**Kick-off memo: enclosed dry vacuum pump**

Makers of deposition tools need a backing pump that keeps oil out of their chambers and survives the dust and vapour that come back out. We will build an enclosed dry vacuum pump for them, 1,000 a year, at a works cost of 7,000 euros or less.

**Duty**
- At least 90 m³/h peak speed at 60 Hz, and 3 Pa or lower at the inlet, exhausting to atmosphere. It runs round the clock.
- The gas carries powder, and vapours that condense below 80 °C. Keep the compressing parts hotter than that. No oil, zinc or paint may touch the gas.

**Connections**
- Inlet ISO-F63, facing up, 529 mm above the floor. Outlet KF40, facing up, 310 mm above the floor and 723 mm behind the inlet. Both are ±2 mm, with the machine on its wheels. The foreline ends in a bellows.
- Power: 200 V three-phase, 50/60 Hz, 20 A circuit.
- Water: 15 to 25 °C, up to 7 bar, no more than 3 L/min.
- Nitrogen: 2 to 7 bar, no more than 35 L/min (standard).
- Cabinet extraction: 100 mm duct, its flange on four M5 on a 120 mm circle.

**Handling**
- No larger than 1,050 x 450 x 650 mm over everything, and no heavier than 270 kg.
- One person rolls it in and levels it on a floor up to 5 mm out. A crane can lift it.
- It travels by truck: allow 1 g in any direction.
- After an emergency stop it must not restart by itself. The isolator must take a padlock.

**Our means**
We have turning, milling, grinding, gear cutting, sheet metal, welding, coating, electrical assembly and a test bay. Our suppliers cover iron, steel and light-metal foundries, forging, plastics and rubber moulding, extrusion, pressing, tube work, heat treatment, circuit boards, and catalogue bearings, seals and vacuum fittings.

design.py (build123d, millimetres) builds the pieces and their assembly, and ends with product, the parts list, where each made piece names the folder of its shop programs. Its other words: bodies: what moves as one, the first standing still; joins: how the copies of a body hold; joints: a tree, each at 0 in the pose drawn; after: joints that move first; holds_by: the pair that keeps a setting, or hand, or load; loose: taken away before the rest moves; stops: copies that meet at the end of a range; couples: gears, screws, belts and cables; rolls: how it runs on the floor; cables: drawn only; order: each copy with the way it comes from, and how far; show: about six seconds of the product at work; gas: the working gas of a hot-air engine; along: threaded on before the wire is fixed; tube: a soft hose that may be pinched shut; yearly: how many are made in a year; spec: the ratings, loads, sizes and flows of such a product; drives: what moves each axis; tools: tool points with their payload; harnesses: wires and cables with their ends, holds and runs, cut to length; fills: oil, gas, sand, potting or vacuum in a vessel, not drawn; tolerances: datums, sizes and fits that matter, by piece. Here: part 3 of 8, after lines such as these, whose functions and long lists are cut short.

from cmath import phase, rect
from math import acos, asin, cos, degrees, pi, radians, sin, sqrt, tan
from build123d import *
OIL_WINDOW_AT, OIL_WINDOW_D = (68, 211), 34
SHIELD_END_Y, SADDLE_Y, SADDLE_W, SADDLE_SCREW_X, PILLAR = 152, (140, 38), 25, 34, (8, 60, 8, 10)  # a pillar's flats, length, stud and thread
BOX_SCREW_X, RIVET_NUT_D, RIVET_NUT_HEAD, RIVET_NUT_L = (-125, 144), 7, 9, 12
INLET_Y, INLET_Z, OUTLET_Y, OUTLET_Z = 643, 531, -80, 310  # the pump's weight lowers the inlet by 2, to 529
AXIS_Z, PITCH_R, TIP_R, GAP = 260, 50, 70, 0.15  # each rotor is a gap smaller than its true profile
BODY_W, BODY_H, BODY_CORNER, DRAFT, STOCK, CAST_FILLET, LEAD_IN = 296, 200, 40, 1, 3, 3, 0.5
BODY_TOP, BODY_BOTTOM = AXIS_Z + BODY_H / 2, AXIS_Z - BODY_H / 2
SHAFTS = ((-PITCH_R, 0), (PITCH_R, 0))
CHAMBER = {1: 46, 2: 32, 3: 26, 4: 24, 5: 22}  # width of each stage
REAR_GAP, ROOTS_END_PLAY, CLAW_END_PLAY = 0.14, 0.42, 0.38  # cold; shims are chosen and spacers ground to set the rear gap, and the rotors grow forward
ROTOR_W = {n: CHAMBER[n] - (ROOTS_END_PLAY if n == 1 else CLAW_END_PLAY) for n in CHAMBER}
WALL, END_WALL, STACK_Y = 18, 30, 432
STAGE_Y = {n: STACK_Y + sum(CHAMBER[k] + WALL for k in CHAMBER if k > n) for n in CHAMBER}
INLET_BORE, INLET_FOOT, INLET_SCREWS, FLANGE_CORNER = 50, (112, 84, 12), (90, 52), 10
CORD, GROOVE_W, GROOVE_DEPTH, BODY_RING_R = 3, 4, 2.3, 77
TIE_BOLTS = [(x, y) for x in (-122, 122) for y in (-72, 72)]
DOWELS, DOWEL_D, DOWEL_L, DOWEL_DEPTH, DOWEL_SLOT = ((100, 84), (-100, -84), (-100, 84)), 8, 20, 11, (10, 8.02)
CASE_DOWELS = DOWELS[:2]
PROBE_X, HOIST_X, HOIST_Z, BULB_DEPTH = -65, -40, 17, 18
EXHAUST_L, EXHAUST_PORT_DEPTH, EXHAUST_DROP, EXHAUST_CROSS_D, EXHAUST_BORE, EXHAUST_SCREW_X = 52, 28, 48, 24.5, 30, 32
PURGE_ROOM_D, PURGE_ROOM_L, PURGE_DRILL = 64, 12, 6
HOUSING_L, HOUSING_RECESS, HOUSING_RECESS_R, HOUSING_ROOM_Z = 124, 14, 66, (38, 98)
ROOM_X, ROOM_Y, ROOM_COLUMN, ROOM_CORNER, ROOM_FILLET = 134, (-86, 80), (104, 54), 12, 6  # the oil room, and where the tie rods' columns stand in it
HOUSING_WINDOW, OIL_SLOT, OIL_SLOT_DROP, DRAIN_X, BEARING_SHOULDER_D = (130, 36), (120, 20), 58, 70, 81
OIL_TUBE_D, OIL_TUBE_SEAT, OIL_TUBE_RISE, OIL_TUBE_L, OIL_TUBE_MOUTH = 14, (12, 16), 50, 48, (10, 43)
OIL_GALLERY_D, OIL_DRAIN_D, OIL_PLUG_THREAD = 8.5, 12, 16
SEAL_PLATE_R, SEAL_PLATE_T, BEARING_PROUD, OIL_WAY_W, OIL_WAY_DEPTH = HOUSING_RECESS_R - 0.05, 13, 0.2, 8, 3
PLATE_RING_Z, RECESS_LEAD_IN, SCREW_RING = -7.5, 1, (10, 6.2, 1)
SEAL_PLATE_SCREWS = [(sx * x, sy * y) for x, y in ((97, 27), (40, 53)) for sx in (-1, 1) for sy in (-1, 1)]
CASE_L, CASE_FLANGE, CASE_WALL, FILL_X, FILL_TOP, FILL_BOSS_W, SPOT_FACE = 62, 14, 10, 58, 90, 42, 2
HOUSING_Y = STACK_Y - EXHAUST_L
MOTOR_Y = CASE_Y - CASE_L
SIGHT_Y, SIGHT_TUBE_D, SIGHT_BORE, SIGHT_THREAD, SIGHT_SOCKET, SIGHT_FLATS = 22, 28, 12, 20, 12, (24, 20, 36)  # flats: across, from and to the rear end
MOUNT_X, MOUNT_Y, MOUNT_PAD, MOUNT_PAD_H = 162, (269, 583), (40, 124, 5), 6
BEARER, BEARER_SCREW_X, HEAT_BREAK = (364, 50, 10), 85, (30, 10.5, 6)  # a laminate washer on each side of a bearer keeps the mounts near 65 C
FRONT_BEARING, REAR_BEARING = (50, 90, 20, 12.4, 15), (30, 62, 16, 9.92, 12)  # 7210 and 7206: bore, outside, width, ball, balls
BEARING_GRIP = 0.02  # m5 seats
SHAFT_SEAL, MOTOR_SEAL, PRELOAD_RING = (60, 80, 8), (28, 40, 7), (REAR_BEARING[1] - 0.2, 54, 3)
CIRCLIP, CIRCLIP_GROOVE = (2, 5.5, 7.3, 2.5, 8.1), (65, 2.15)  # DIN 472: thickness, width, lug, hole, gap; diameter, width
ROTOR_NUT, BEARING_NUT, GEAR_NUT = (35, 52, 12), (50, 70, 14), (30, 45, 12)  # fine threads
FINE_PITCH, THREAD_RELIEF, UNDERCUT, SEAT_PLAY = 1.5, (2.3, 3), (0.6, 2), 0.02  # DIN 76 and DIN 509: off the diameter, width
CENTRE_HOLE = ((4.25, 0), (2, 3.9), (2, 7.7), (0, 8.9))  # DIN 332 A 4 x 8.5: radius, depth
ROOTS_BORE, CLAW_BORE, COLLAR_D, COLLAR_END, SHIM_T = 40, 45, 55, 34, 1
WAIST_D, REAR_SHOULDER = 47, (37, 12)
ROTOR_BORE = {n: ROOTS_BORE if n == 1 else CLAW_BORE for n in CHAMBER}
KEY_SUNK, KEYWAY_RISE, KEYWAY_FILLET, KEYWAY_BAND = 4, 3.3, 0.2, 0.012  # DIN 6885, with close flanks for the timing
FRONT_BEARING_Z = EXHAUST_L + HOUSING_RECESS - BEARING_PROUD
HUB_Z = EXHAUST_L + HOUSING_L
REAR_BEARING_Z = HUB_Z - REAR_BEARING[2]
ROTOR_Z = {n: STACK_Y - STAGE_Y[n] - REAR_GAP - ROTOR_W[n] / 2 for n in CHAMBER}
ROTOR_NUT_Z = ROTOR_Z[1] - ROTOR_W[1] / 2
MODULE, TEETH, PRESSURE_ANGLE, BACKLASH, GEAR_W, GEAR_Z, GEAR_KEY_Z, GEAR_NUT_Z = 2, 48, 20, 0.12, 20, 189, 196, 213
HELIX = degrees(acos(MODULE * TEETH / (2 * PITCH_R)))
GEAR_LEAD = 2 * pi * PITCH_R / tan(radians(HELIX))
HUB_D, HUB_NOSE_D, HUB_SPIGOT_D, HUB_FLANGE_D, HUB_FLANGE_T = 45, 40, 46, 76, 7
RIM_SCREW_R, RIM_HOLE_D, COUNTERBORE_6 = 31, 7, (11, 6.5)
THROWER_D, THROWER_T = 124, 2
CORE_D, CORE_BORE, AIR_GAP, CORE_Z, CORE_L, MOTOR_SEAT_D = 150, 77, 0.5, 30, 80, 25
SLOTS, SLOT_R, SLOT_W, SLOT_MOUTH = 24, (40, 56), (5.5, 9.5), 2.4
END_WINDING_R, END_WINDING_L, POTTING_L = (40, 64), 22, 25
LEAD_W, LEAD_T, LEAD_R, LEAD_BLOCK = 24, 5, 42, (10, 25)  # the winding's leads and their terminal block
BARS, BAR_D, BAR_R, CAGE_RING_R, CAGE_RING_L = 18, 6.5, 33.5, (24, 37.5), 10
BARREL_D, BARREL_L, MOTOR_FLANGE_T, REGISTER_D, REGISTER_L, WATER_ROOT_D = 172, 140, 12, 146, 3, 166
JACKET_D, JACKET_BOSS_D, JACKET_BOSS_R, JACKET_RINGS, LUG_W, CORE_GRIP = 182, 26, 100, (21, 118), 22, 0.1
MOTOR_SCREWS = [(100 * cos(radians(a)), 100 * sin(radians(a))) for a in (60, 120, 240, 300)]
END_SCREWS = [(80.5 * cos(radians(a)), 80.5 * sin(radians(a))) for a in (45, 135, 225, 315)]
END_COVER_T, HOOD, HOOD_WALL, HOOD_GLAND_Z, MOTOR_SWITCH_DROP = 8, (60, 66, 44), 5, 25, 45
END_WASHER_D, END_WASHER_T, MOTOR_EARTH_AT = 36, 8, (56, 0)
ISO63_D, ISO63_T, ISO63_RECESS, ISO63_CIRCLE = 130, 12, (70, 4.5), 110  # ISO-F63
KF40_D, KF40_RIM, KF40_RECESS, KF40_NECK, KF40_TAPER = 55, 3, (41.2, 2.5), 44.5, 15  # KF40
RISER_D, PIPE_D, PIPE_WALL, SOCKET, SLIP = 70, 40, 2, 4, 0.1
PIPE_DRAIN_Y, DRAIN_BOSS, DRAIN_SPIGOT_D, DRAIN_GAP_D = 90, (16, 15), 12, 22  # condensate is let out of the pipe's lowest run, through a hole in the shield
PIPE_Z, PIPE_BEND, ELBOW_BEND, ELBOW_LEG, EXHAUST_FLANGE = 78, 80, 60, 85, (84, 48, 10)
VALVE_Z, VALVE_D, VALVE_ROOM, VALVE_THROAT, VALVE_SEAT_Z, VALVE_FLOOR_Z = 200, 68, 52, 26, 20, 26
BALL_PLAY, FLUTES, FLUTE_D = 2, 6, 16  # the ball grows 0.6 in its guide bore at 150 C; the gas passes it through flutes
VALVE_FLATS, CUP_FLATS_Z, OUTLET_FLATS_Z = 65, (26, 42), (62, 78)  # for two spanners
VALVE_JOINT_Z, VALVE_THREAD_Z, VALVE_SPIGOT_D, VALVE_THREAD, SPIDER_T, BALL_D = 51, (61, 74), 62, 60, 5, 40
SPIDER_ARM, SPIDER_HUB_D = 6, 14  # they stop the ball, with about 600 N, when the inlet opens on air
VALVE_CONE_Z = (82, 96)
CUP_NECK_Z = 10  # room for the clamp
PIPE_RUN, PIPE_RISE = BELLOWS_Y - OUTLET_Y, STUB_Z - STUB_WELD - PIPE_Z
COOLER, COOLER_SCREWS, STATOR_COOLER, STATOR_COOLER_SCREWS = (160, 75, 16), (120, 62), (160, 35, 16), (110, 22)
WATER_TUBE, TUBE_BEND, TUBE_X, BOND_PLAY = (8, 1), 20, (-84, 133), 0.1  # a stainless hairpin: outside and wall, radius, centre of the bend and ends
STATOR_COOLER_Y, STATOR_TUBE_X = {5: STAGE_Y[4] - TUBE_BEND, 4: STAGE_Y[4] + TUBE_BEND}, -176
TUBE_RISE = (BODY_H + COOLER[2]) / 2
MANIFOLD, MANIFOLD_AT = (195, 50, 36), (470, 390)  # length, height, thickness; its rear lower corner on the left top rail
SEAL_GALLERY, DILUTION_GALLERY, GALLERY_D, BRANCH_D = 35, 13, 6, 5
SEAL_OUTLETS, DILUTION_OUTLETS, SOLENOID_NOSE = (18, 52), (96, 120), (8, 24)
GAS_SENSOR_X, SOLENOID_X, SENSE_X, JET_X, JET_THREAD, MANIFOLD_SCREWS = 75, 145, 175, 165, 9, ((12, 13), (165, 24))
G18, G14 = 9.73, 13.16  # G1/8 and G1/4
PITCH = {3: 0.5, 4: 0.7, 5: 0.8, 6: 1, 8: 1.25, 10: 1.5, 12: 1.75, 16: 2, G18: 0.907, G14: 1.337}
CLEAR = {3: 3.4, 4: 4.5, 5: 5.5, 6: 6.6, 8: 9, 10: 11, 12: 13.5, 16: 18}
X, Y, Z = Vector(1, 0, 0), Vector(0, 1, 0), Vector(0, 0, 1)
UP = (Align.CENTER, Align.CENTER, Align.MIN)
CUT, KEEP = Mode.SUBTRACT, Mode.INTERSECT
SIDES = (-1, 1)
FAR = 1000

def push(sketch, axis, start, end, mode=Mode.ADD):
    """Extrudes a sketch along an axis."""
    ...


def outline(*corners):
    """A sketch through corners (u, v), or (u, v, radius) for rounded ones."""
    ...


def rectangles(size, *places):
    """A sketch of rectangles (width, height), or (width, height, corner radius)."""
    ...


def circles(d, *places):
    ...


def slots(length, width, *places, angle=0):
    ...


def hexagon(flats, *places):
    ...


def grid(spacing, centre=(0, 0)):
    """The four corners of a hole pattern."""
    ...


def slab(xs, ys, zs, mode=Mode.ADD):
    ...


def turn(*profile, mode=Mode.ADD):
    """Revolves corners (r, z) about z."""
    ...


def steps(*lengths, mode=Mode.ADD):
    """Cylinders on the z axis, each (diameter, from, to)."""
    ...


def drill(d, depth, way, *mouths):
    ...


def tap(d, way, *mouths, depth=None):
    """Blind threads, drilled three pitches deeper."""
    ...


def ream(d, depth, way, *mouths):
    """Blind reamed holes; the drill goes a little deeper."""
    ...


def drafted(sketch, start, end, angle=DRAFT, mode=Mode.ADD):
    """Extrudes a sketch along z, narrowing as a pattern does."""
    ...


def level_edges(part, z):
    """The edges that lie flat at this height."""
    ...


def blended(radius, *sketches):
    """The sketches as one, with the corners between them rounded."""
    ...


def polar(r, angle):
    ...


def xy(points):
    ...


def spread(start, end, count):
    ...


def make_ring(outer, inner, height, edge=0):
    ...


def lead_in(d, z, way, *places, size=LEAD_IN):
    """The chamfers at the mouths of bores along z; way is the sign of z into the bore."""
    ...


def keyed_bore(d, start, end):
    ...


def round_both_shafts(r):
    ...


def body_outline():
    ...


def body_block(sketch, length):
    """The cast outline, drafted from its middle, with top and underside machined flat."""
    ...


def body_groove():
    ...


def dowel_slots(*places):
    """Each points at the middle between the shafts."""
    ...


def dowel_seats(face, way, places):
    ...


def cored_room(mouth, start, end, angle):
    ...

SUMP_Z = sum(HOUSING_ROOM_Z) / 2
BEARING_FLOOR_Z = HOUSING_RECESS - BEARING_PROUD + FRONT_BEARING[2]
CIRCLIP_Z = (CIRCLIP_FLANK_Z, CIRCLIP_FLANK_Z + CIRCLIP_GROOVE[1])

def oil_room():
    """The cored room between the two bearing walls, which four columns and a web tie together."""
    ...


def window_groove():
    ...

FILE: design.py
def make_bearing_housing():
    top = BODY_H / 2
    with BuildPart() as housing:
        body_block(body_outline(), HOUSING_L)
        add(oil_room(), mode=CUT)
        push(slots(*HOUSING_WINDOW, (0, SUMP_Z)), "y", ROOM_Y[1] - ROOM_FILLET, top, CUT)  # core hole, closed by the cooler
        push(window_groove(), "y", top - GROOVE_DEPTH, top, CUT)
        push(slots(*OIL_SLOT, (0, -OIL_SLOT_DROP)), "z", SUMP_Z, HOUSING_L, CUT)  # one oil level with the gear case
        push(round_both_shafts(HOUSING_RECESS_R), "z", 0, HOUSING_RECESS, CUT)
        drafted(round_both_shafts(HOUSING_RECESS_R + RECESS_LEAD_IN), 0, 2 * RECESS_LEAD_IN, 45, CUT)
        for d, start, end in ((FRONT_BEARING[1], 0, BEARING_FLOOR_Z), (BEARING_SHOULDER_D, 0, SUMP_Z), (REAR_BEARING[1], SUMP_Z, HOUSING_L)):
            push(circles(d, *SHAFTS), "z", start, end, CUT)
        push(circles(CIRCLIP_GROOVE[0], *SHAFTS), "z", *CIRCLIP_Z, CUT)
        lead_in(FRONT_BEARING[1], HOUSING_RECESS, 1, *SHAFTS)
        lead_in(REAR_BEARING[1], HOUSING_L, -1, *SHAFTS)
        # oil runs from the tube through the web to the front bearings, and drains from their recess to the sump
        push(circles(OIL_GALLERY_D, (0, OIL_TUBE_RISE)), "z", 0, HOUSING_L, CUT)
        ream(OIL_TUBE_SEAT[0], OIL_TUBE_SEAT[1] + 1, -Z, (0, OIL_TUBE_RISE, HOUSING_L))
        push(circles(OIL_DRAIN_D, (0, -OIL_SLOT_DROP)), "z", 0, SUMP_Z, CUT)
        for face, way, dowels in ((0, 1, DOWELS), (HOUSING_L, -1, CASE_DOWELS)):
            push(body_groove(), "z", face, face + way * GROOVE_DEPTH, CUT)
            dowel_seats(face, way, dowels)
            tap(12, Z * way, *[(x, y, face) for x, y in TIE_BOLTS])
        tap(6, Z, *[(x, y, HOUSING_RECESS) for x, y in SEAL_PLATE_SCREWS])
        tap(6, -Y, *[(x, top, z) for x, z in grid(COOLER_SCREWS, (0, SUMP_Z))])
        tap(10, -Y, (0, top, HOIST_Z))  # for a hoisting eye
        tap(10, Y, *[(side * BEARER_SCREW_X, -top, HOUSING_Y - MOUNT_Y[0]) for side in SIDES])
        drill(OIL_PLUG_THREAD, top / 2, Y, (DRAIN_X, -top, SUMP_Z))
    return housing.part


def seal_plate_outline():
    """It fits the bearing housing's recess, which centres the seals."""
    return round_both_shafts(SEAL_PLATE_R)


def oil_ways():
    """From the gallery to each bearing, and from each bearing to the drain."""
    for rise in (OIL_TUBE_RISE, -OIL_SLOT_DROP):
        for side in SIDES:
            with BuildSketch() as sketch:
                SlotCenterPoint((side * PITCH_R / 3, 2 * rise / 3), (0, rise), OIL_WAY_W)
            yield sketch.sketch


PLATE_COUNTERBORE, PLATE_GROOVE_R = (COUNTERBORE_6[0], COUNTERBORE_6[1] + SCREW_RING[2]), HOUSING_RECESS_R - GROOVE_DEPTH


def make_seal_plate():
    """Clamps both front bearings and holds their oil seals. An O-ring round its edge and copper rings under its screws close the oil room."""
    with BuildPart() as plate:
        push(seal_plate_outline(), "z", -SEAL_PLATE_T, 0)
        push(round_both_shafts(HOUSING_RECESS_R) - round_both_shafts(PLATE_GROOVE_R), "z", PLATE_RING_Z - GROOVE_W / 2, PLATE_RING_Z + GROOVE_W / 2, CUT)
        push(circles(SHAFT_SEAL[1], *SHAFTS), "z", -OIL_WAY_DEPTH - SHAFT_SEAL[2], 0, CUT)
        lead_in(SHAFT_SEAL[1], 0, -1, *SHAFTS)
        push(circles(PURGE_ROOM_D, *SHAFTS), "z", -SEAL_PLATE_T, 0, CUT)
        for way in oil_ways():
            push(way, "z", -OIL_WAY_DEPTH, 0, CUT)
        push(circles(CLEAR[6], *SEAL_PLATE_SCREWS), "z", -SEAL_PLATE_T, 0, CUT)
        drill(*PLATE_COUNTERBORE, Z, *[(x, y, -SEAL_PLATE_T) for x, y in SEAL_PLATE_SCREWS])
    return plate.part


def make_preload_ring():
    """Lies between circlip and rear bearing, and is ground to measure for 1,200 N of preload."""
    return make_ring(*PRELOAD_RING)


OIL_TUBE_PROFILE = [(OIL_TUBE_SEAT[0] / 2 - LEAD_IN, -OIL_TUBE_SEAT[1]), (OIL_TUBE_SEAT[0] / 2 + 0.02, 1.5 - OIL_TUBE_SEAT[1]), (OIL_TUBE_SEAT[0] / 2 + 0.02, 0), (OIL_TUBE_D / 2, 0)]
OIL_TUBE_LIP = 1  # over the axis


def make_oil_tube():
    """Its open top catches what gears and thrower fling up."""
    with BuildPart() as tube:
        turn((0, -OIL_TUBE_SEAT[1]), *OIL_TUBE_PROFILE, (OIL_TUBE_D / 2, OIL_TUBE_L), (0, OIL_TUBE_L))
        steps((OIL_GALLERY_D, -OIL_TUBE_SEAT[1], OIL_TUBE_MOUTH[1]), mode=CUT)
        slab((-FAR, FAR), (OIL_TUBE_LIP, FAR), OIL_TUBE_MOUTH, CUT)
    return tube.part


SIGHT_AT = (OIL_WINDOW_AT[0], OIL_WINDOW_AT[1] - AXIS_Z)
CASE_SCREWS = [(x - PITCH_R, y) for x, y in MOTOR_SCREWS]
FILL_Z = (CASE_FLANGE + CASE_L) / 2
CASE_SEAT_D, FILL_SEAT_D, REGISTER_PLAY = 22, 28, 0.02


def motor_lugs(x=0):
    return [slots(40, LUG_W, (x + 0.91 * u, 0.91 * v), angle=degrees(phase(complex(u, v)))) for u, v in MOTOR_SCREWS]


def gear_room():
    return cored_room(round_both_shafts(TIP_R), -STOCK, CASE_L - CASE_WALL, 1.5 * DRAFT)


def gear_case_casting(stock=0):
    """A flange and a shell round the gears, with the motor's seat, its four lugs and the filler's boss."""
    flange = CASE_FLANGE + SPOT_FACE
    ends = ((-PITCH_R, BARREL_D / 2 + 1), (PITCH_R, TIP_R + CASE_WALL + 1))  # x, radius
    flank = degrees(acos((ends[0][1] - ends[1][1]) / (2 * PITCH_R)))
    shell = blended(CAST_FILLET + 2, *[circles(2 * r, (x, 0)) for x, r in ends], outline(*xy(x + polar(r, side * flank) for side in SIDES for x, r in ends[::-side])),
                    *motor_lugs(-PITCH_R), rectangles((FILL_BOSS_W, 44, CAST_FILLET + 2), (FILL_X, FILL_TOP - 19)))
    with BuildPart() as case:
        drafted(body_outline(), -STOCK, flange)
        drafted(shell, flange, CASE_L + REGISTER_L + stock)
        fillet(case.faces().filter_by(Axis.Z).sort_by(Axis.Z)[1].inner_wires()[0].edges(), CAST_FILLET)
        add(gear_room(), mode=CUT)
        if stock < STOCK:
            split(bisect_by=Plane.XY.offset(-stock))
    return case.part


def make_gear_case():
    motor, top = SHAFTS[0], CASE_L + REGISTER_L
    with BuildPart() as case:
        add(gear_case_casting())
        slab((-FAR, FAR), (-BODY_H / 2, BODY_H / 2), (0, top), KEEP)
        push(body_outline() - circles(REGISTER_D - REGISTER_PLAY, motor), "z", CASE_L, top, CUT)  # the motor's seat and register
        chamfer(level_edges(case, top), LEAD_IN)
        push(circles(MOTOR_SEAL[0] + 2, motor) + circles(SIGHT_THREAD, SIGHT_AT), "z", CASE_FLANGE, top, CUT)
        push(circles(MOTOR_SEAL[1], motor), "z", top - MOTOR_SEAL[2], top, CUT)
        lead_in(MOTOR_SEAL[1], top, -1, motor)
        push(circles(CLEAR[12], *TIE_BOLTS), "z", 0, CASE_FLANGE, CUT)
        push(circles(CASE_SEAT_D, *TIE_BOLTS), "z", CASE_FLANGE, top, CUT)
        dowel_seats(0, 1, CASE_DOWELS[:1])
        push(dowel_slots(CASE_DOWELS[1]), "z", 0, DOWEL_DEPTH, CUT)
        tap(8, -Z, *[(x, y, CASE_L) for x, y in CASE_SCREWS])
        drill(FILL_SEAT_D, STOCK, Y, (FILL_X, FILL_TOP, FILL_Z))
        drill(OIL_PLUG_THREAD, FILL_TOP / 2, -Y, (FILL_X, FILL_TOP, FILL_Z))
    return case.part


SIGHT_L = MOTOR_Y - SIGHT_Y


def make_sight_tube():
    """Carries the oil level back to the rear panel; M20 x 1.5 at both ends."""
    r, thread = SIGHT_TUBE_D / 2, SIGHT_THREAD / 2
    with BuildPart() as tube:
        turn((0, -CASE_WALL), (thread - 1, -CASE_WALL), (thread, 1 - CASE_WALL), (thread, 0), (r - LEAD_IN, 0), (r, LEAD_IN), (r, SIGHT_L - LEAD_IN),
             (r - LEAD_IN, SIGHT_L), (0, SIGHT_L))
        push(circles(SIGHT_TUBE_D) - circles(SIGHT_THREAD - THREAD_RELIEF[0]), "z", -THREAD_RELIEF[1], 0, CUT)
        steps((SIGHT_BORE, -CASE_WALL, SIGHT_L), (SIGHT_THREAD - FINE_PITCH, SIGHT_L - SIGHT_SOCKET - 3 * FINE_PITCH, SIGHT_L),
              (SIGHT_THREAD, SIGHT_L - SIGHT_SOCKET, SIGHT_L), mode=CUT)
        for side in SIDES:  # spanner flats
            slab((side * SIGHT_FLATS[0] / 2, side * FAR), (-FAR, FAR), (SIGHT_L - SIGHT_FLATS[2], SIGHT_L - SIGHT_FLATS[1]), CUT)
    return tube.part


# Shafts and gears

MOTOR_ROTOR_Z = STACK_Y - MOTOR_Y + CORE_Z
SHAFT_TAIL_Z = MOTOR_ROTOR_Z + CORE_L - 1
SHAFT_NOSE_Z, BEARING_NUT_Z = ROTOR_NUT_Z - ROTOR_NUT[2] - 2, FRONT_BEARING_Z + FRONT_BEARING[2]
SQUARE, THREAD_START, SEAT_START, ROTOR_START, SEAL_START = (0, 0), (1, 1), (0.3, 1), (0.6, 2), (2, 5)  # chamfers: off the radius, length; the last to DIN 3760
# Each length of a shaft from the nose on: kind, diameter, where it ends, and the chamfers at its two ends
DRIVEN_SHAFT = [
    ("thread", ROTOR_NUT[0], ROTOR_NUT_Z + 1, THREAD_START, THREAD_START),
    ("relief", ROTOR_NUT[0] - THREAD_RELIEF[0], ROTOR_NUT_Z + 1 + THREAD_RELIEF[1], SQUARE, SQUARE),
    ("seat", ROOTS_BORE - SEAT_PLAY, ROTOR_NUT_Z + ROTOR_W[1] + 2, ROTOR_START, SQUARE),  # Roots rotor
    ("seat", CLAW_BORE - SEAT_PLAY, SHIM_T - REAR_GAP, ROTOR_START, SQUARE),  # claws and spacers
    ("seat", COLLAR_D, COLLAR_END, SEAT_START, SQUARE),  # labyrinth
    ("seat", SHAFT_SEAL[0], FRONT_BEARING_Z, SEAL_START, SQUARE),  # gas seal and oil seal
    ("relief", FRONT_BEARING[0] - UNDERCUT[0], FRONT_BEARING_Z + UNDERCUT[1], SQUARE, SQUARE),
    ("seat", FRONT_BEARING[0] + BEARING_GRIP, BEARING_NUT_Z - 2, SQUARE, SEAT_START),
    ("relief", BEARING_NUT[0] - THREAD_RELIEF[0], BEARING_NUT_Z - 2 + THREAD_RELIEF[1], SQUARE, SQUARE),
    ("thread", BEARING_NUT[0], BEARING_NUT_Z + BEARING_NUT[2] + 2, THREAD_START, THREAD_START),
    ("plain", WAIST_D, REAR_BEARING_Z - REAR_SHOULDER[1], SQUARE, THREAD_START),
    ("plain", REAR_SHOULDER[0], REAR_BEARING_Z, SQUARE, SQUARE),
    ("relief", REAR_BEARING[0] - UNDERCUT[0], REAR_BEARING_Z + UNDERCUT[1], SQUARE, SQUARE),
    ("seat", REAR_BEARING[0] + BEARING_GRIP, HUB_Z - 1, SQUARE, SEAT_START),
    ("relief", REAR_BEARING[0] - UNDERCUT[0], HUB_Z - 1 + UNDERCUT[1], SQUARE, SQUARE),
    ("seat", REAR_BEARING[0] - SEAT_PLAY, GEAR_NUT_Z - 0.5, SQUARE, SQUARE),  # gear and thrower
    ("relief", GEAR_NUT[0] - THREAD_RELIEF[0], GEAR_NUT_Z - 0.5 + THREAD_RELIEF[1], SQUARE, SQUARE),
    ("thread", GEAR_NUT[0], GEAR_NUT_Z + GEAR_NUT[2] + 1, THREAD_START, THREAD_START),
]
DRIVE_SHAFT = [
    *DRIVEN_SHAFT,
    ("seat", MOTOR_SEAL[0], MOTOR_ROTOR_Z, SQUARE, SEAT_START),  # the seal goes on over a tapered sleeve, which covers keyway and shoulder
    ("relief", MOTOR_SEAT_D - UNDERCUT[0], MOTOR_ROTOR_Z + UNDERCUT[1], SQUARE, SQUARE),
    ("seat", MOTOR_SEAT_D - SEAT_PLAY, SHAFT_TAIL_Z, SQUARE, ROTOR_START),  # motor rotor
]
DRIVEN_KEYS = [*((ROTOR_Z[n], ROTOR_BORE[n]) for n in CHAMBER), (GEAR_KEY_Z, REAR_BEARING[0])]  # station, diameter
DRIVE_KEYS = [*DRIVEN_KEYS, (MOTOR_ROTOR_Z + CORE_L / 2, MOTOR_SEAT_D)]
END_SCREW_DEPTH = 19


def shaft_profile(lengths):
    corners, start = [], SHAFT_NOSE_Z
    for _, d, end, (front_drop, front_l), (rear_drop, rear_l) in lengths:
        corners += [(d / 2 - front_drop, start), (d / 2, start + front_l), (d / 2, end - rear_l), (d / 2 - rear_drop, end)]
        start = end
    return list(dict.fromkeys(corners))


def keyway(z):
    return slots(PARALLEL_KEY_L, PARALLEL_KEY_B, (0, z), angle=90)


def shaft(lengths, keys):
    tail = lengths[-1][2]
    with BuildPart() as key_seat:
        push(keyway(0), "y", -KEY_SUNK, KEY_SUNK)
        fillet(key_seat.faces().sort_by(Axis.Y)[0].edges(), KEYWAY_FILLET)
    with BuildPart() as part:
        turn(*[(r, SHAFT_NOSE_Z + depth) for r, depth in CENTRE_HOLE[::-1]], *shaft_profile(lengths), *[(r, tail - depth) for r, depth in CENTRE_HOLE])
        with Locations(*[(0, d / 2, z) for z, d in keys]):
            add(key_seat.part, mode=CUT)
    return part.part


def make_drive_shaft():
    with BuildPart() as part:
        add(shaft(DRIVE_SHAFT, DRIVE_KEYS))
        tap(8, -Z, (0, 0, SHAFT_TAIL_Z), depth=END_SCREW_DEPTH)
    return part.part


def make_driven_shaft():
    return shaft(DRIVEN_SHAFT, DRIVEN_KEYS)


def helical_teeth(hand, first):
    """The toothed disc from z = 0; first is the angle of a tooth's middle there."""
    transverse = phase(complex(cos(radians(HELIX)), tan(radians(PRESSURE_ANGLE))))
    base, root, tip = PITCH_R * cos(transverse), PITCH_R - 1.25 * MODULE, PITCH_R + MODULE

    def half_tooth(r):
        roll = acos(base / r)
        return degrees(pi / (2 * TEETH) - BACKLASH / (4 * PITCH_R) + tan(transverse) - transverse - tan(roll) + roll)

    with BuildSketch() as sketch:
        with BuildLine():
            for middle in spread(first, first + 360, TEETH + 1)[:-1]:
                for side in SIDES:
                    Spline(*xy(polar(r, middle + side * half_tooth(r)) for r in spread(root, tip, 6)))
                ThreePointArc(*xy(polar(tip, middle + k * half_tooth(tip)) for k in (-1, 0, 1)))
                ThreePointArc(*xy(polar(root, a) for a in spread(middle + half_tooth(root), middle + 360 / TEETH - half_tooth(root), 3)))
        make_face()
    return Solid.extrude_linear_with_rotation(sketch.face(), (0, 0, 0), (0, 0, GEAR_W), hand * 360 * GEAR_W / GEAR_LEAD)


RIM_SCREWS = xy(polar(RIM_SCREW_R, a) for a in range(0, 360, 60))


HUB_START, DRIVE_HUB_END, HUB_END = HUB_Z - GEAR_Z, GEAR_NUT_Z - THROWER_T - GEAR_Z, GEAR_NUT_Z - GEAR_Z
HUB_NOSE = [(HUB_NOSE_D / 2, HUB_START), (HUB_D / 2, HUB_START + (HUB_D - HUB_NOSE_D) / 2)]  # it bears on the bearing's inner ring only
HUB_SPIGOT = [(HUB_FLANGE_D / 2, 0), ((HUB_SPIGOT_D - SEAT_PLAY) / 2, 0), ((HUB_SPIGOT_D - SEAT_PLAY) / 2, HUB_END - 1), (HUB_SPIGOT_D / 2 - 1, HUB_END)]


def make_drive_gear():
    with BuildPart() as gear:
        add(helical_teeth(1, 0))
        turn((0, HUB_START), *HUB_NOSE, (HUB_D / 2, DRIVE_HUB_END), (0, DRIVE_HUB_END))
        keyed_bore(REAR_BEARING[0], HUB_START, DRIVE_HUB_END)
    return gear.part


def make_driven_gear():
    """A rim that turns a little on its hub, to time the rotors, before its screws are tightened."""
    with BuildPart() as gear:
        add(helical_teeth(-1, 180 / TEETH))
        steps((HUB_SPIGOT_D, 0, GEAR_W), mode=CUT)
        lead_in(HUB_SPIGOT_D, 0, 1)
        push(circles(RIM_HOLE_D, *RIM_SCREWS), "z", 0, GEAR_W, CUT)
        drill(*COUNTERBORE_6, -Z, *[(x, y, GEAR_W) for x, y in RIM_SCREWS])
    return gear.part


def make_gear_hub():
    with BuildPart() as hub:
        turn((0, HUB_START), *HUB_NOSE, (HUB_D / 2, -HUB_FLANGE_T), (HUB_FLANGE_D / 2, -HUB_FLANGE_T), *HUB_SPIGOT, (0, HUB_END))
        keyed_bore(REAR_BEARING[0], HUB_START, HUB_END)
        push(circles(6, *RIM_SCREWS), "z", -HUB_FLANGE_T, 0, CUT)
    return hub.part


def make_oil_thrower():
    with BuildPart() as thrower:
        steps((THROWER_D, 0, THROWER_T))
        steps((REAR_BEARING[0] + 0.2, 0, THROWER_T), mode=CUT)
        push(circles(6, *xy(polar(THROWER_D / 2 - 7, a) for a in range(0, 360, 45))), "z", 0, THROWER_T, CUT)  # these lift the oil
    return thrower.part


# Motor

WATER_PORT_Z = CORE_Z + CORE_L / 2
JACKET_PLAY = 0.2  # plating takes a quarter of it
JACKET_MOUTH = [(BARREL_D / 2 + 1, MOTOR_FLANGE_T), ((BARREL_D + JACKET_PLAY) / 2, MOTOR_FLANGE_T + 3)]  # it slides over the O-rings
# The ports open into a ramped recess, so their edges pass clear of the rear O-ring
JACKET_RECESS = [((BARREL_D + JACKET_PLAY) / 2 + depth, WATER_PORT_Z + z) for depth, z in ((0, -12), (1, -8), (1, 8), (0, 12))]
WEEP_Z, WEEP_D, WEEP_DEPTH = 126, 3, 1  # water that passes the rear O-ring drips out here, short of the terminals
JACKET_CROWN, COVER_SPIGOT_D, COVER_SEAT_D, SWITCH_SEAT_D, GLAND_SEAT_D, GLAND_THREAD = 1.3, CORE_D - 0.2, 11, 22, 30, 20


def motor_flange():
    return blended(2 * CAST_FILLET, circles(JACKET_D + 1), *motor_lugs())


def make_motor_housing():
    with BuildPart() as housing:
        drafted(motor_flange(), 0, MOTOR_FLANGE_T, 2 * DRAFT)
        turn((0, 0), (BARREL_D / 2, 0), (BARREL_D / 2, BARREL_L - 1), (BARREL_D / 2 - 1, BARREL_L), (0, BARREL_L))
        steps((REGISTER_D, 0, CORE_Z), (CORE_D - CORE_GRIP, CORE_Z, BARREL_L), mode=CUT)  # shrunk onto the core
        lead_in(CORE_D - CORE_GRIP, BARREL_L, -1)
        push(circles(JACKET_D) - circles(WATER_ROOT_D), "z", CORE_Z, CORE_Z + CORE_L, CUT)
        for z in JACKET_RINGS:
            push(circles(JACKET_D) - circles(BARREL_D - 2 * GROOVE_DEPTH), "z", z - GROOVE_W / 2, z + GROOVE_W / 2, CUT)
        push(circles(JACKET_D) - circles(BARREL_D - 2 * WEEP_DEPTH), "z", WEEP_Z - WEEP_D / 2, WEEP_Z + WEEP_D / 2, CUT)
        push(circles(CLEAR[8], *MOTOR_SCREWS), "z", 0, MOTOR_FLANGE_T, CUT)
        tap(5, -Z, *[(x, y, BARREL_L) for x, y in END_SCREWS])
    return housing.part


def jacket_casting(stock=0):
    """A sleeve, drafted from the two bosses for the water."""
    low, high = MOTOR_FLANGE_T - stock, BARREL_L + stock
    with BuildPart() as sleeve:
        turn((0, low), (JACKET_D / 2, low), (JACKET_D / 2 + JACKET_CROWN, WATER_PORT_Z), (JACKET_D / 2, high), (0, high))
        push(circles(JACKET_BOSS_D, (0, WATER_PORT_Z)), "y", -JACKET_BOSS_R - stock, JACKET_BOSS_R + stock)
        fillet(sleeve.edges().filter_by(GeomType.BSPLINE), CAST_FILLET)
    return sleeve.part


def make_motor_jacket():
    with BuildPart() as jacket:
        add(jacket_casting())
        steps((BARREL_D + JACKET_PLAY, 0, BARREL_L), mode=CUT)
        turn((0, MOTOR_FLANGE_T), *JACKET_MOUTH, (0, JACKET_MOUTH[1][1]), mode=CUT)
        turn((0, JACKET_RECESS[0][1]), *JACKET_RECESS, (0, JACKET_RECESS[-1][1]), mode=CUT)
        push(circles(G14, (0, WATER_PORT_Z)), "y", -JACKET_BOSS_R, JACKET_BOSS_R, CUT)
        push(circles(WEEP_D, (0, WEEP_Z)), "y", -JACKET_BOSS_R, 0, CUT)
    return jacket.part


def hood_room():
    width, top, depth = HOOD
    return cored_room(rectangles((width - 2 * HOOD_WALL, top - 2 * HOOD_WALL - 2, 6), (0, top / 2 - 1)), -REGISTER_L - STOCK, depth - HOOD_WALL, 2 * DRAFT)


def cover_casting(stock=0):
    """A disc with a hood that takes the winding's leads to the gland."""
    (width, top, depth), face = HOOD, END_COVER_T + SPOT_FACE
    with BuildPart() as cover:
        drafted(circles(JACKET_D), -REGISTER_L - STOCK, face, 2 * DRAFT)
        drafted(rectangles((width, top + STOCK, 10), (0, (top + STOCK) / 2)), face, depth, 2 * DRAFT)
        fillet(cover.faces().filter_by(Axis.Z).sort_by(Axis.Z)[1].inner_wires()[0].edges() + level_edges(cover, depth), CAST_FILLET)
        add(hood_room(), mode=CUT)
        if stock < STOCK:
            split(bisect_by=Plane.XY.offset(-REGISTER_L - stock))
    return cover.part


def make_motor_cover():
    gland = (0, HOOD[1], HOOD_GLAND_Z)
    with BuildPart() as cover:
        add(cover_casting())
        push(circles(JACKET_D) - circles(COVER_SPIGOT_D), "z", -REGISTER_L, 0, CUT)
        drill(GLAND_SEAT_D, 2 * STOCK, Y, gland)
        drill(GLAND_THREAD, HOOD[1] / 2, -Y, gland)
        push(circles(CLEAR[5], *END_SCREWS), "z", 0, END_COVER_T, CUT)
        push(circles(COVER_SEAT_D, *END_SCREWS) + circles(SWITCH_SEAT_D, (0, -MOTOR_SWITCH_DROP), MOTOR_EARTH_AT), "z", END_COVER_T, HOOD[2], CUT)
        push(circles(5, MOTOR_EARTH_AT), "z", -REGISTER_L, END_COVER_T, CUT)
        tap(4, -Z, (0, -MOTOR_SWITCH_DROP, END_COVER_T), depth=6)
    return cover.part

def winding_slots():
    with BuildSketch() as sketch, PolarLocations(0, SLOTS):
        Polygon((SLOT_R[0], -SLOT_W[0] / 2), (SLOT_R[1], -SLOT_W[1] / 2), (SLOT_R[1], SLOT_W[1] / 2), (SLOT_R[0], SLOT_W[0] / 2), align=None)
    return sketch.sketch


def make_motor_stator_core():
    with BuildPart() as core:
        add(make_ring(CORE_D, CORE_BORE, CORE_L))
        push(winding_slots(), "z", 0, CORE_L, CUT)
        with PolarLocations(CORE_BORE / 2, SLOTS):
            Box(2 * SLOT_MOUTH, SLOT_MOUTH, CORE_L, align=UP, mode=CUT)
    return core.part


def make_motor_winding():
    """Three phases in star, two poles, 31 conductors a slot."""
    with BuildPart() as winding:
        push(winding_slots(), "z", 0, CORE_L)
        for start in (-END_WINDING_L, CORE_L):
            push(circles(2 * END_WINDING_R[1]) - circles(2 * END_WINDING_R[0] - 0.4), "z", start, start + END_WINDING_L)
        low, high, clamps = BARREL_L - CORE_Z, BARREL_L - CORE_Z + LEAD_T, BARREL_L - CORE_Z + HOOD_GLAND_Z
        push(outline((LEAD_R, CORE_L + END_WINDING_L), (LEAD_R + LEAD_T, CORE_L + END_WINDING_L), (LEAD_R + LEAD_T, high, 6), (LEAD_BLOCK[1], high),
                     (LEAD_BLOCK[1], clamps + 7), (LEAD_BLOCK[0], clamps + 7), (LEAD_BLOCK[0], low), (LEAD_R, low, 1)), "x", -LEAD_W / 2, LEAD_W / 2)
    return winding.part


def potting(bore):
    """Resin round one end of the winding, which leads its heat into the housing."""
    inner, outer = END_WINDING_R[0] - 0.2, END_WINDING_R[1]
    with BuildPart() as resin:
        turn((outer, 0), (bore / 2, 0), (bore / 2, POTTING_L), (inner, POTTING_L), (inner, END_WINDING_L), (outer, END_WINDING_L))
    return resin.part


def make_front_potting():
    return potting(REGISTER_D)


def make_rear_potting():
    with BuildPart() as resin:
        add(potting(CORE_D - CORE_GRIP))
        slab((-LEAD_W / 2, LEAD_W / 2), (LEAD_R, LEAD_R + LEAD_T), (0, POTTING_L), CUT)
    return resin.part


CAGE_BARS = xy(polar(BAR_R, 360 * k / BARS) for k in range(BARS))


def make_motor_rotor_core():
    with BuildPart() as core:
        steps((CORE_BORE - 2 * AIR_GAP, 0, CORE_L))
        push(circles(BAR_D, *CAGE_BARS), "z", 0, CORE_L, CUT)
        keyed_bore(MOTOR_SEAT_D, 0, CORE_L)
    return core.part


def make_motor_cage():
    with BuildPart() as cage:
        push(circles(BAR_D, *CAGE_BARS), "z", 0, CORE_L)
        for face, way in ((0, -1), (CORE_L, 1)):
            turn((CAGE_RING_R[0], face), (CAGE_RING_R[1], face), (CAGE_RING_R[1] - 0.5, face + way * CAGE_RING_L), (CAGE_RING_R[0] + 0.5, face + way * CAGE_RING_L))
    return cage.part


def make_rotor_end_plate():
    return make_ring(END_WASHER_D, CLEAR[8], END_WASHER_T, LEAD_IN)


# Inlet and exhaust

RISER_Z = (BODY_TOP + INLET_FOOT[2] - SOCKET, INLET_Z - ISO63_T + SOCKET)
INLET_RING, EXHAUST_RING = 56, 35  # bores of the O-rings
INLET_HEEL = (STAGE_Y[1] - INLET_Y + 0.5, 1)  # from where, and by how much, the foot stands clear of the second stator


def face_groove(bore):
    return circles(bore + 2 * GROOVE_W) - circles(bore)


def make_inlet_foot():
    width, length, thick = INLET_FOOT
    with BuildPart() as foot:
        push(rectangles((width, length, FLANGE_CORNER)), "z", 0, thick)
        steps((INLET_BORE, 0, thick), (RISER_D + SLIP, thick - SOCKET, thick), mode=CUT)
        push(circles(CLEAR[8], *grid(INLET_SCREWS)), "z", 0, thick, CUT)
        push(face_groove(INLET_RING), "z", 0, GROOVE_DEPTH, CUT)
        slab((-FAR, FAR), (-FAR, INLET_HEEL[0]), (0, INLET_HEEL[1]), CUT)
    return foot.part


def make_inlet_tube():
    return make_ring(RISER_D, RISER_D - 2 * PIPE_WALL, RISER_Z[1] - RISER_Z[0])


ISO63_HOLES = xy(polar(ISO63_CIRCLE / 2, a) for a in range(45, 360, 90))


def make_inlet_flange():
    with BuildPart() as flange:
        steps((ISO63_D, -ISO63_T, 0))
        chamfer(flange.edges().filter_by(GeomType.CIRCLE), LEAD_IN)
        steps((RISER_D - 2 * PIPE_WALL, -ISO63_T, 0), (ISO63_RECESS[0], -ISO63_RECESS[1], 0), (RISER_D + SLIP, -ISO63_T, SOCKET - ISO63_T), mode=CUT)
        push(circles(8, *ISO63_HOLES), "z", -ISO63_T, 0, CUT)
    return flange.part


def make_exhaust_flange():
    width, length, thick = EXHAUST_FLANGE
    with BuildPart() as flange:
        push(rectangles((width, length, FLANGE_CORNER)), "z", -thick, 0)
        steps((EXHAUST_BORE, -thick, 0), (PIPE_D + SLIP, -thick, SOCKET - thick), mode=CUT)
        push(circles(CLEAR[8], *[(side * EXHAUST_SCREW_X, 0) for side in SIDES]), "z", -thick, 0, CUT)
        push(face_groove(EXHAUST_RING), "z", -GROOVE_DEPTH, 0, CUT)
    return flange.part


def bent_pipe(run, rise, radius):
    """A pipe that comes along y to the origin and turns up there."""
    with BuildPart() as pipe:
        with BuildLine(Plane.YZ) as path:
            FilletPolyline((0, rise), (0, 0), (run, 0), radius=radius)
        with BuildSketch(Plane.XY.offset(rise)):
            Circle(PIPE_D / 2)
            Circle(PIPE_D / 2 - PIPE_WALL, mode=CUT)
        sweep(path=path.line)
    return pipe.part


def make_exhaust_elbow():
    return bent_pipe(-ELBOW_LEG, BODY_BOTTOM - EXHAUST_FLANGE[2] + SOCKET - PIPE_Z, ELBOW_BEND)


def make_exhaust_pipe():
    with BuildPart() as pipe:
        add(bent_pipe(PIPE_RUN, PIPE_RISE, PIPE_BEND))
        drill(DRAIN_SPIGOT_D, PIPE_D, -Z, (0, PIPE_DRAIN_Y - OUTLET_Y, 0))
    return pipe.part


def make_drain_boss():
    """Its spigot ends level with the bottom of the pipe's bore."""
    d, height = DRAIN_BOSS
    with BuildPart() as boss:
        steps((d, -height, 0), (DRAIN_SPIGOT_D - SLIP, 0, PIPE_WALL))
        steps((PLUG_DRILL, -height, PIPE_WALL), (PLUG_THREAD[0], -height, PLUG_THREAD[1] - height), mode=CUT)
    return boss.part


VALVE_RING_Z, VALVE_GROOVE = (VALVE_JOINT_Z + VALVE_THREAD_Z[0]) / 2, (VALVE_SPIGOT_D - 3, 2.65)  # root and width
SHELF_Z, OUTLET_FACE_Z, OUTLET_RIM_Z = VALVE_THREAD_Z[1] + SPIDER_T, OUTLET_Z - VALVE_Z, VALVE_JOINT_Z + 0.3
FLUTE_PLACES = xy(polar((VALVE_ROOM - FLUTE_D) / 2, 360 * k / FLUTES) for k in range(FLUTES))
GUIDE_R, OUTLET_BORE = (BALL_D + BALL_PLAY) / 2, PIPE_D - 2
# The valve's profiles, each from an end face inward
KF40_BACK = [(KF40_D / 2, 0), (KF40_D / 2, KF40_RIM), (KF40_NECK / 2, KF40_RIM + (KF40_D - KF40_NECK) / 2 * tan(radians(KF40_TAPER)))]
KF40_SEAT = [(KF40_RECESS[0] / 2, 0), (KF40_RECESS[0] / 2, KF40_RECESS[1]), (OUTLET_BORE / 2, KF40_RECESS[1])]
CUP_FOOT = [*KF40_BACK, (KF40_NECK / 2, CUP_NECK_Z), (VALVE_D / 2, VALVE_SEAT_Z)]
CUP_THROAT = [*KF40_SEAT, (VALVE_THROAT / 2, VALVE_SEAT_Z - 6)]
CUP_SPIGOT = [(VALVE_THREAD / 2 - 1, VALVE_THREAD_Z[1]), (VALVE_THREAD / 2, VALVE_THREAD_Z[1] - 1), (VALVE_THREAD / 2, VALVE_THREAD_Z[0]),
              ((VALVE_SPIGOT_D - SLIP) / 2, VALVE_THREAD_Z[0] - 1.5), ((VALVE_SPIGOT_D - SLIP) / 2, VALVE_JOINT_Z), (VALVE_D / 2, VALVE_JOINT_Z)]
CUP_SEAT = [(GUIDE_R, VALVE_THREAD_Z[1]), (GUIDE_R, VALVE_FLOOR_Z), (VALVE_THROAT / 2 + VALVE_FLOOR_Z - VALVE_SEAT_Z, VALVE_FLOOR_Z), (VALVE_THROAT / 2, VALVE_SEAT_Z)]
OUTLET_NECK = [*((r, OUTLET_FACE_Z - z) for r, z in KF40_BACK), (KF40_NECK / 2, VALVE_CONE_Z[1], 2), (VALVE_D / 2, VALVE_CONE_Z[0], 5), (VALVE_D / 2, OUTLET_RIM_Z)]
OUTLET_RECESS = [(r, OUTLET_FACE_Z - z) for r, z in KF40_SEAT]
OUTLET_ROOM = [(VALVE_SPIGOT_D / 2 + 0.5, OUTLET_RIM_Z), (VALVE_SPIGOT_D / 2, VALVE_JOINT_Z + 1.5), (VALVE_SPIGOT_D / 2, VALVE_THREAD_Z[0] + 0.5),
               (VALVE_THREAD / 2, VALVE_THREAD_Z[0] + 1.5), (VALVE_THREAD / 2, SHELF_Z), (VALVE_ROOM / 2, SHELF_Z), (VALVE_ROOM / 2, VALVE_CONE_Z[0] + 2),
               (OUTLET_BORE / 2, VALVE_CONE_Z[1] - 2)]


def valve_flats(span):
    for side in SIDES:
        slab((side * VALVE_FLATS / 2, side * FAR), (-FAR, FAR), span, CUT)


def make_check_valve_cup():
    """The valve is clamped to the pipe and changed as a unit. Its thread is put together with fluorinated paste."""
    low, high = VALVE_THREAD_Z
    with BuildPart() as cup:
        turn(*CUP_FOOT, *CUP_SPIGOT[::-1], *CUP_SEAT, *CUP_THROAT[::-1])
        push(circles(VALVE_D) - circles(VALVE_GROOVE[0]), "z", VALVE_RING_Z - VALVE_GROOVE[1] / 2, VALVE_RING_Z + VALVE_GROOVE[1] / 2, CUT)
        push(circles(VALVE_D) - circles(VALVE_THREAD - THREAD_RELIEF[0]), "z", low, low + THREAD_RELIEF[1], CUT)
        push(circles(FLUTE_D, *FLUTE_PLACES), "z", VALVE_FLOOR_Z, high, CUT)
        valve_flats(CUP_FLATS_Z)
    return cup.part


def make_outlet_flange():
    with BuildPart() as flange:
        turn(*OUTLET_NECK, *OUTLET_ROOM, *OUTLET_RECESS[::-1])
        steps((VALVE_THREAD + UNDERCUT[0], SHELF_Z - THREAD_RELIEF[1], SHELF_Z), mode=CUT)
        valve_flats(OUTLET_FLATS_Z)
    return flange.part


def make_ball_spider():
    with BuildPart() as spider:
        with BuildSketch():
            Circle(VALVE_THREAD / 2 - 1)
            Circle(VALVE_THREAD / 2 - 1 - SPIDER_T, mode=CUT)
            Circle(SPIDER_HUB_D / 2)
            with PolarLocations(VALVE_ROOM / 4 + 1, 3):
                Rectangle(VALVE_ROOM / 2, SPIDER_ARM)
        extrude(amount=SPIDER_T)
    return spider.part


# Water and nitrogen

PLUG_THREAD, PLUG_DRILL = (10, 10), 9  # M10 x 1 and its depth
COOLER_LEGS = [side * TUBE_BEND for side in SIDES]
JET_PASSAGE, DILUTION_RUN = (5 - PITCH[5], JET_X - SOLENOID_X - SOLENOID_NOSE[0] / 2), JET_X - DILUTION_OUTLETS[0] + GALLERY_D


def cooler_block(size, screws, legs):
    """The water stays in its stainless tube, which is bonded into the block with heat-conducting epoxy."""
    Box(*size, align=UP)
    push(circles(WATER_TUBE[0] + BOND_PLAY, *[(y, size[2] / 2) for y in legs]), "x", -FAR, FAR, CUT)
    push(circles(CLEAR[6], *grid(screws)), "z", 0, size[2], CUT)


def make_cooler():
    """Closes the oil room, and carries its vent."""
    with BuildPart() as cooler:
        cooler_block(COOLER, COOLER_SCREWS, COOLER_LEGS)
        steps((G18, 0, COOLER[2]), mode=CUT)
    return cooler.part


def make_stator_cooler():
    with BuildPart() as cooler:
        cooler_block(STATOR_COOLER, STATOR_COOLER_SCREWS, [0])
    return cooler.part


def make_cooler_tube():
    (d, wall), (bend, end) = WATER_TUBE, TUBE_X
    with BuildPart() as tube:
        with BuildLine() as path:
            for y in COOLER_LEGS:
                Line((end, y), (bend, y))
            CenterArc((bend, 0), TUBE_BEND, 90, 180)
        with BuildSketch(Plane.YZ.offset(end)), Locations((TUBE_BEND, 0)):
            Circle(d / 2)
            Circle(d / 2 - wall, mode=CUT)
        sweep(path=path.line)
    return tube.part


def make_stator_tube():
    (d, wall), end = WATER_TUBE, TUBE_X[1]
    with BuildPart() as tube:
        with BuildLine() as path:
            FilletPolyline((end, TUBE_RISE), (STATOR_TUBE_X, TUBE_RISE), (STATOR_TUBE_X, -TUBE_RISE), (end, -TUBE_RISE), radius=TUBE_BEND)
        with BuildSketch(Plane.YZ.offset(end)), Locations((TUBE_RISE, 0)):
            Circle(d / 2)
            Circle(d / 2 - wall, mode=CUT)
        sweep(path=path.line)
    return tube.part


def make_gas_manifold():
    """The upper gallery feeds the shaft seals at all times; the solenoid opens it to the lower one, which dilutes the gas.

    At its far end a jet bleeds nitrogen into the line through which the exhaust's pressure is read.
    """
    length, height, thick = MANIFOLD
    middle = thick / 2
    plugs = [(length, v, middle) for v in (DILUTION_GALLERY, SEAL_GALLERY)]
    with BuildPart() as manifold:
        slab((0, length), (0, height), (0, thick))
        tap(G14, X, (0, SEAL_GALLERY, middle))
        drill(GALLERY_D, SOLENOID_X, X, (0, SEAL_GALLERY, middle))
        drill(*PLUG_THREAD, -X, *plugs)
        drill(PLUG_DRILL, length - JET_X, -X, *plugs)
        drill(GALLERY_D, DILUTION_RUN, -X, (JET_X, DILUTION_GALLERY, middle))
        drill(5, JET_THREAD, -X, (JET_X, SEAL_GALLERY, middle))
        drill(*JET_PASSAGE, -X, (JET_X, SEAL_GALLERY, middle))
        tap(G18, -Z, *[(u, SEAL_GALLERY, thick) for u in (*SEAL_OUTLETS, SENSE_X)])
        drill(BRANCH_D, middle, -Z, *[(u, SEAL_GALLERY, thick) for u in (*SEAL_OUTLETS, SENSE_X)])
        tap(G18, Y, *[(u, 0, middle) for u in DILUTION_OUTLETS])
        tap(G14, -Y, *[(u, height, middle) for u in (GAS_SENSOR_X, SOLENOID_X, SENSE_X)])
        drill(SOLENOID_NOSE[0], height - DILUTION_GALLERY, -Y, (SOLENOID_X, height, middle))
        push(circles(CLEAR[5], *MANIFOLD_SCREWS), "z", 0, thick, CUT)
    return manifold.part


# Bought fasteners and machine parts

CAP_HEAD = {5: (8.5, 4), 6: (10, 5), 8: (13, 6), 10: (16, 8), 12: (18, 10)}  # ISO 4762: head, key
PAN_HEAD = {3: (5.6, 2.4), 4: (8, 3.1), 5: (9.5, 3.7)}  # ISO 7045: head, height
NUT = {3: (5.5, 2.4), 5: (8, 4.7), 6: (10, 5.2), 12: (18, 10.8)}  # ISO 4032: flats, height
WASHER = {5: (10, 5.3, 1), 6: (12, 6.4, 1.6), 8: (16, 8.4, 1.6), 10: (20, 10.5, 2), 12: (24, 13, 2.5)}  # ISO 7089
CLINCH = {3: (6.3, 4.2, 1.5), 4: (7.9, 5.4, 2), 5: (8.7, 6.4, 2)}  # body, shank, height
SEAL_RING_T = 1.5  # DIN 7603


def make_cap_screw(d, length):
    head, key = CAP_HEAD[d]
    with BuildPart() as screw:
        turn((0, -length), (d / 2 - 0.6, -length), (d / 2, 0.6 - length), (d / 2, 0), (head / 2, 0), (head / 2, 0.9 * d), (head / 2 - 0.09 * d, d), (0, d))
        push(hexagon(key), "z", 0.45 * d, d, CUT)
    return screw.part


def make_pan_screw(d, length):
    head, height = PAN_HEAD[d]
    with BuildPart() as screw:
        turn((0, -length), (0.38 * d, -length), (d / 2, 0.12 * d - length), (d / 2, 0), (head / 2, 0), (head / 2, height, 0.6 * height), (0, height))
        for size in ((d, 0.2 * d), (0.2 * d, d)):
            push(rectangles(size), "z", 0.4 * height, height, CUT)
    return screw.part


def make_countersunk_screw(d, length):
    with BuildPart() as screw:
        turn((0, -length), (0.4 * d, -length), (d / 2, 0.1 * d - length), (d / 2, -0.62 * d), (1.12 * d, 0), (0, 0))
        push(hexagon(0.6 * d), "z", -0.44 * d, 0, CUT)
    return screw.part


def make_nut(d, flats, height):
    corner = flats / sqrt(3) + 0.1
    with BuildPart() as nut:
        push(hexagon(flats), "z", 0, height)
        turn((d / 2, 0), (0.49 * flats, 0), (corner, 0.12 * height), (corner, 0.88 * height), (0.49 * flats, height), (d / 2, height), mode=KEEP)
    return nut.part


def make_clinch_nut(d):
    body, shank, height = CLINCH[d]
    with BuildPart() as nut:
        steps((body, 0, height), (shank, -0.9, 0))
        steps((d, -1, height), mode=CUT)
    return nut.part


def make_rivet_nut():
    r, head = RIVET_NUT_D / 2, RIVET_NUT_HEAD / 2
    with BuildPart() as nut:
        turn((2.5, -RIVET_NUT_L), (r, -RIVET_NUT_L), (r, r - head), (head, 0), (2.5, 0))  # without the bulge that setting raises
    return nut.part


def make_pillar():
    flats, length, stud, tapped = PILLAR
    with BuildPart() as pillar:
        push(hexagon(flats), "z", 0, length)
        steps((5, -stud, 0))
        steps((5, length - tapped, length), mode=CUT)
    return pillar.part


def make_pin(d, start, end, edge=0.6):
    with BuildPart() as pin:
        steps((d, start, end))
        chamfer(pin.edges().filter_by(GeomType.CIRCLE), edge)
    return pin.part


def make_e_clip(outer, groove, thick):
    with BuildPart() as clip:
        push(circles(outer) - circles(groove), "z", 0, thick)
        slab((0, outer), (-0.425 * groove, 0.425 * groove), (0, thick), CUT)
    return clip.part


def make_shaft_nut(d, outer, width):
    with BuildPart() as nut:
        turn((d / 2, 0), (outer / 2 - 2.5, 0), (outer / 2, 2.5), (outer / 2, width), (d / 2, width))
        with PolarLocations(outer / 2, 3, 60):
            Box(4, 5, 3 * width, mode=CUT)
        for x, y in xy(polar(outer / 2, a) for a in (0, 120, 240)):  # locking screws
            drill(6, 1, Vector(-x, -y, 0), (x, y, 0.58 * width))
    return nut.part


def make_outer_ring(bore, outer, width, ball, count):
    mean = (bore + outer) / 4
    with BuildPart() as ring:
        turn((mean + 0.2 * ball, 0), (outer / 2, 0, 1), (outer / 2, width, 1), (mean + 0.47 * ball, width), (mean + 0.47 * ball, width / 2), (mean + 0.2 * ball, width / 2))
        with Locations((0, 0, width / 2)):
            Torus(mean, 0.52 * ball, mode=CUT)
    return ring.part


def make_inner_ring(bore, outer, width, ball, count):
    mean = (bore + outer) / 4
    with BuildPart() as ring:
        turn((bore / 2, 0, 1), (mean - 0.3 * ball, 0), (mean - 0.3 * ball, width), (bore / 2, width, 1))
        with Locations((0, 0, width / 2)), PolarLocations(mean, count, 10):
            Sphere(ball / 2)
        push(circles(2 * mean + 0.24 * ball) - circles(2 * mean - 0.24 * ball), "z", 0.07 * width, 0.93 * width)  # the cage
    return ring.part
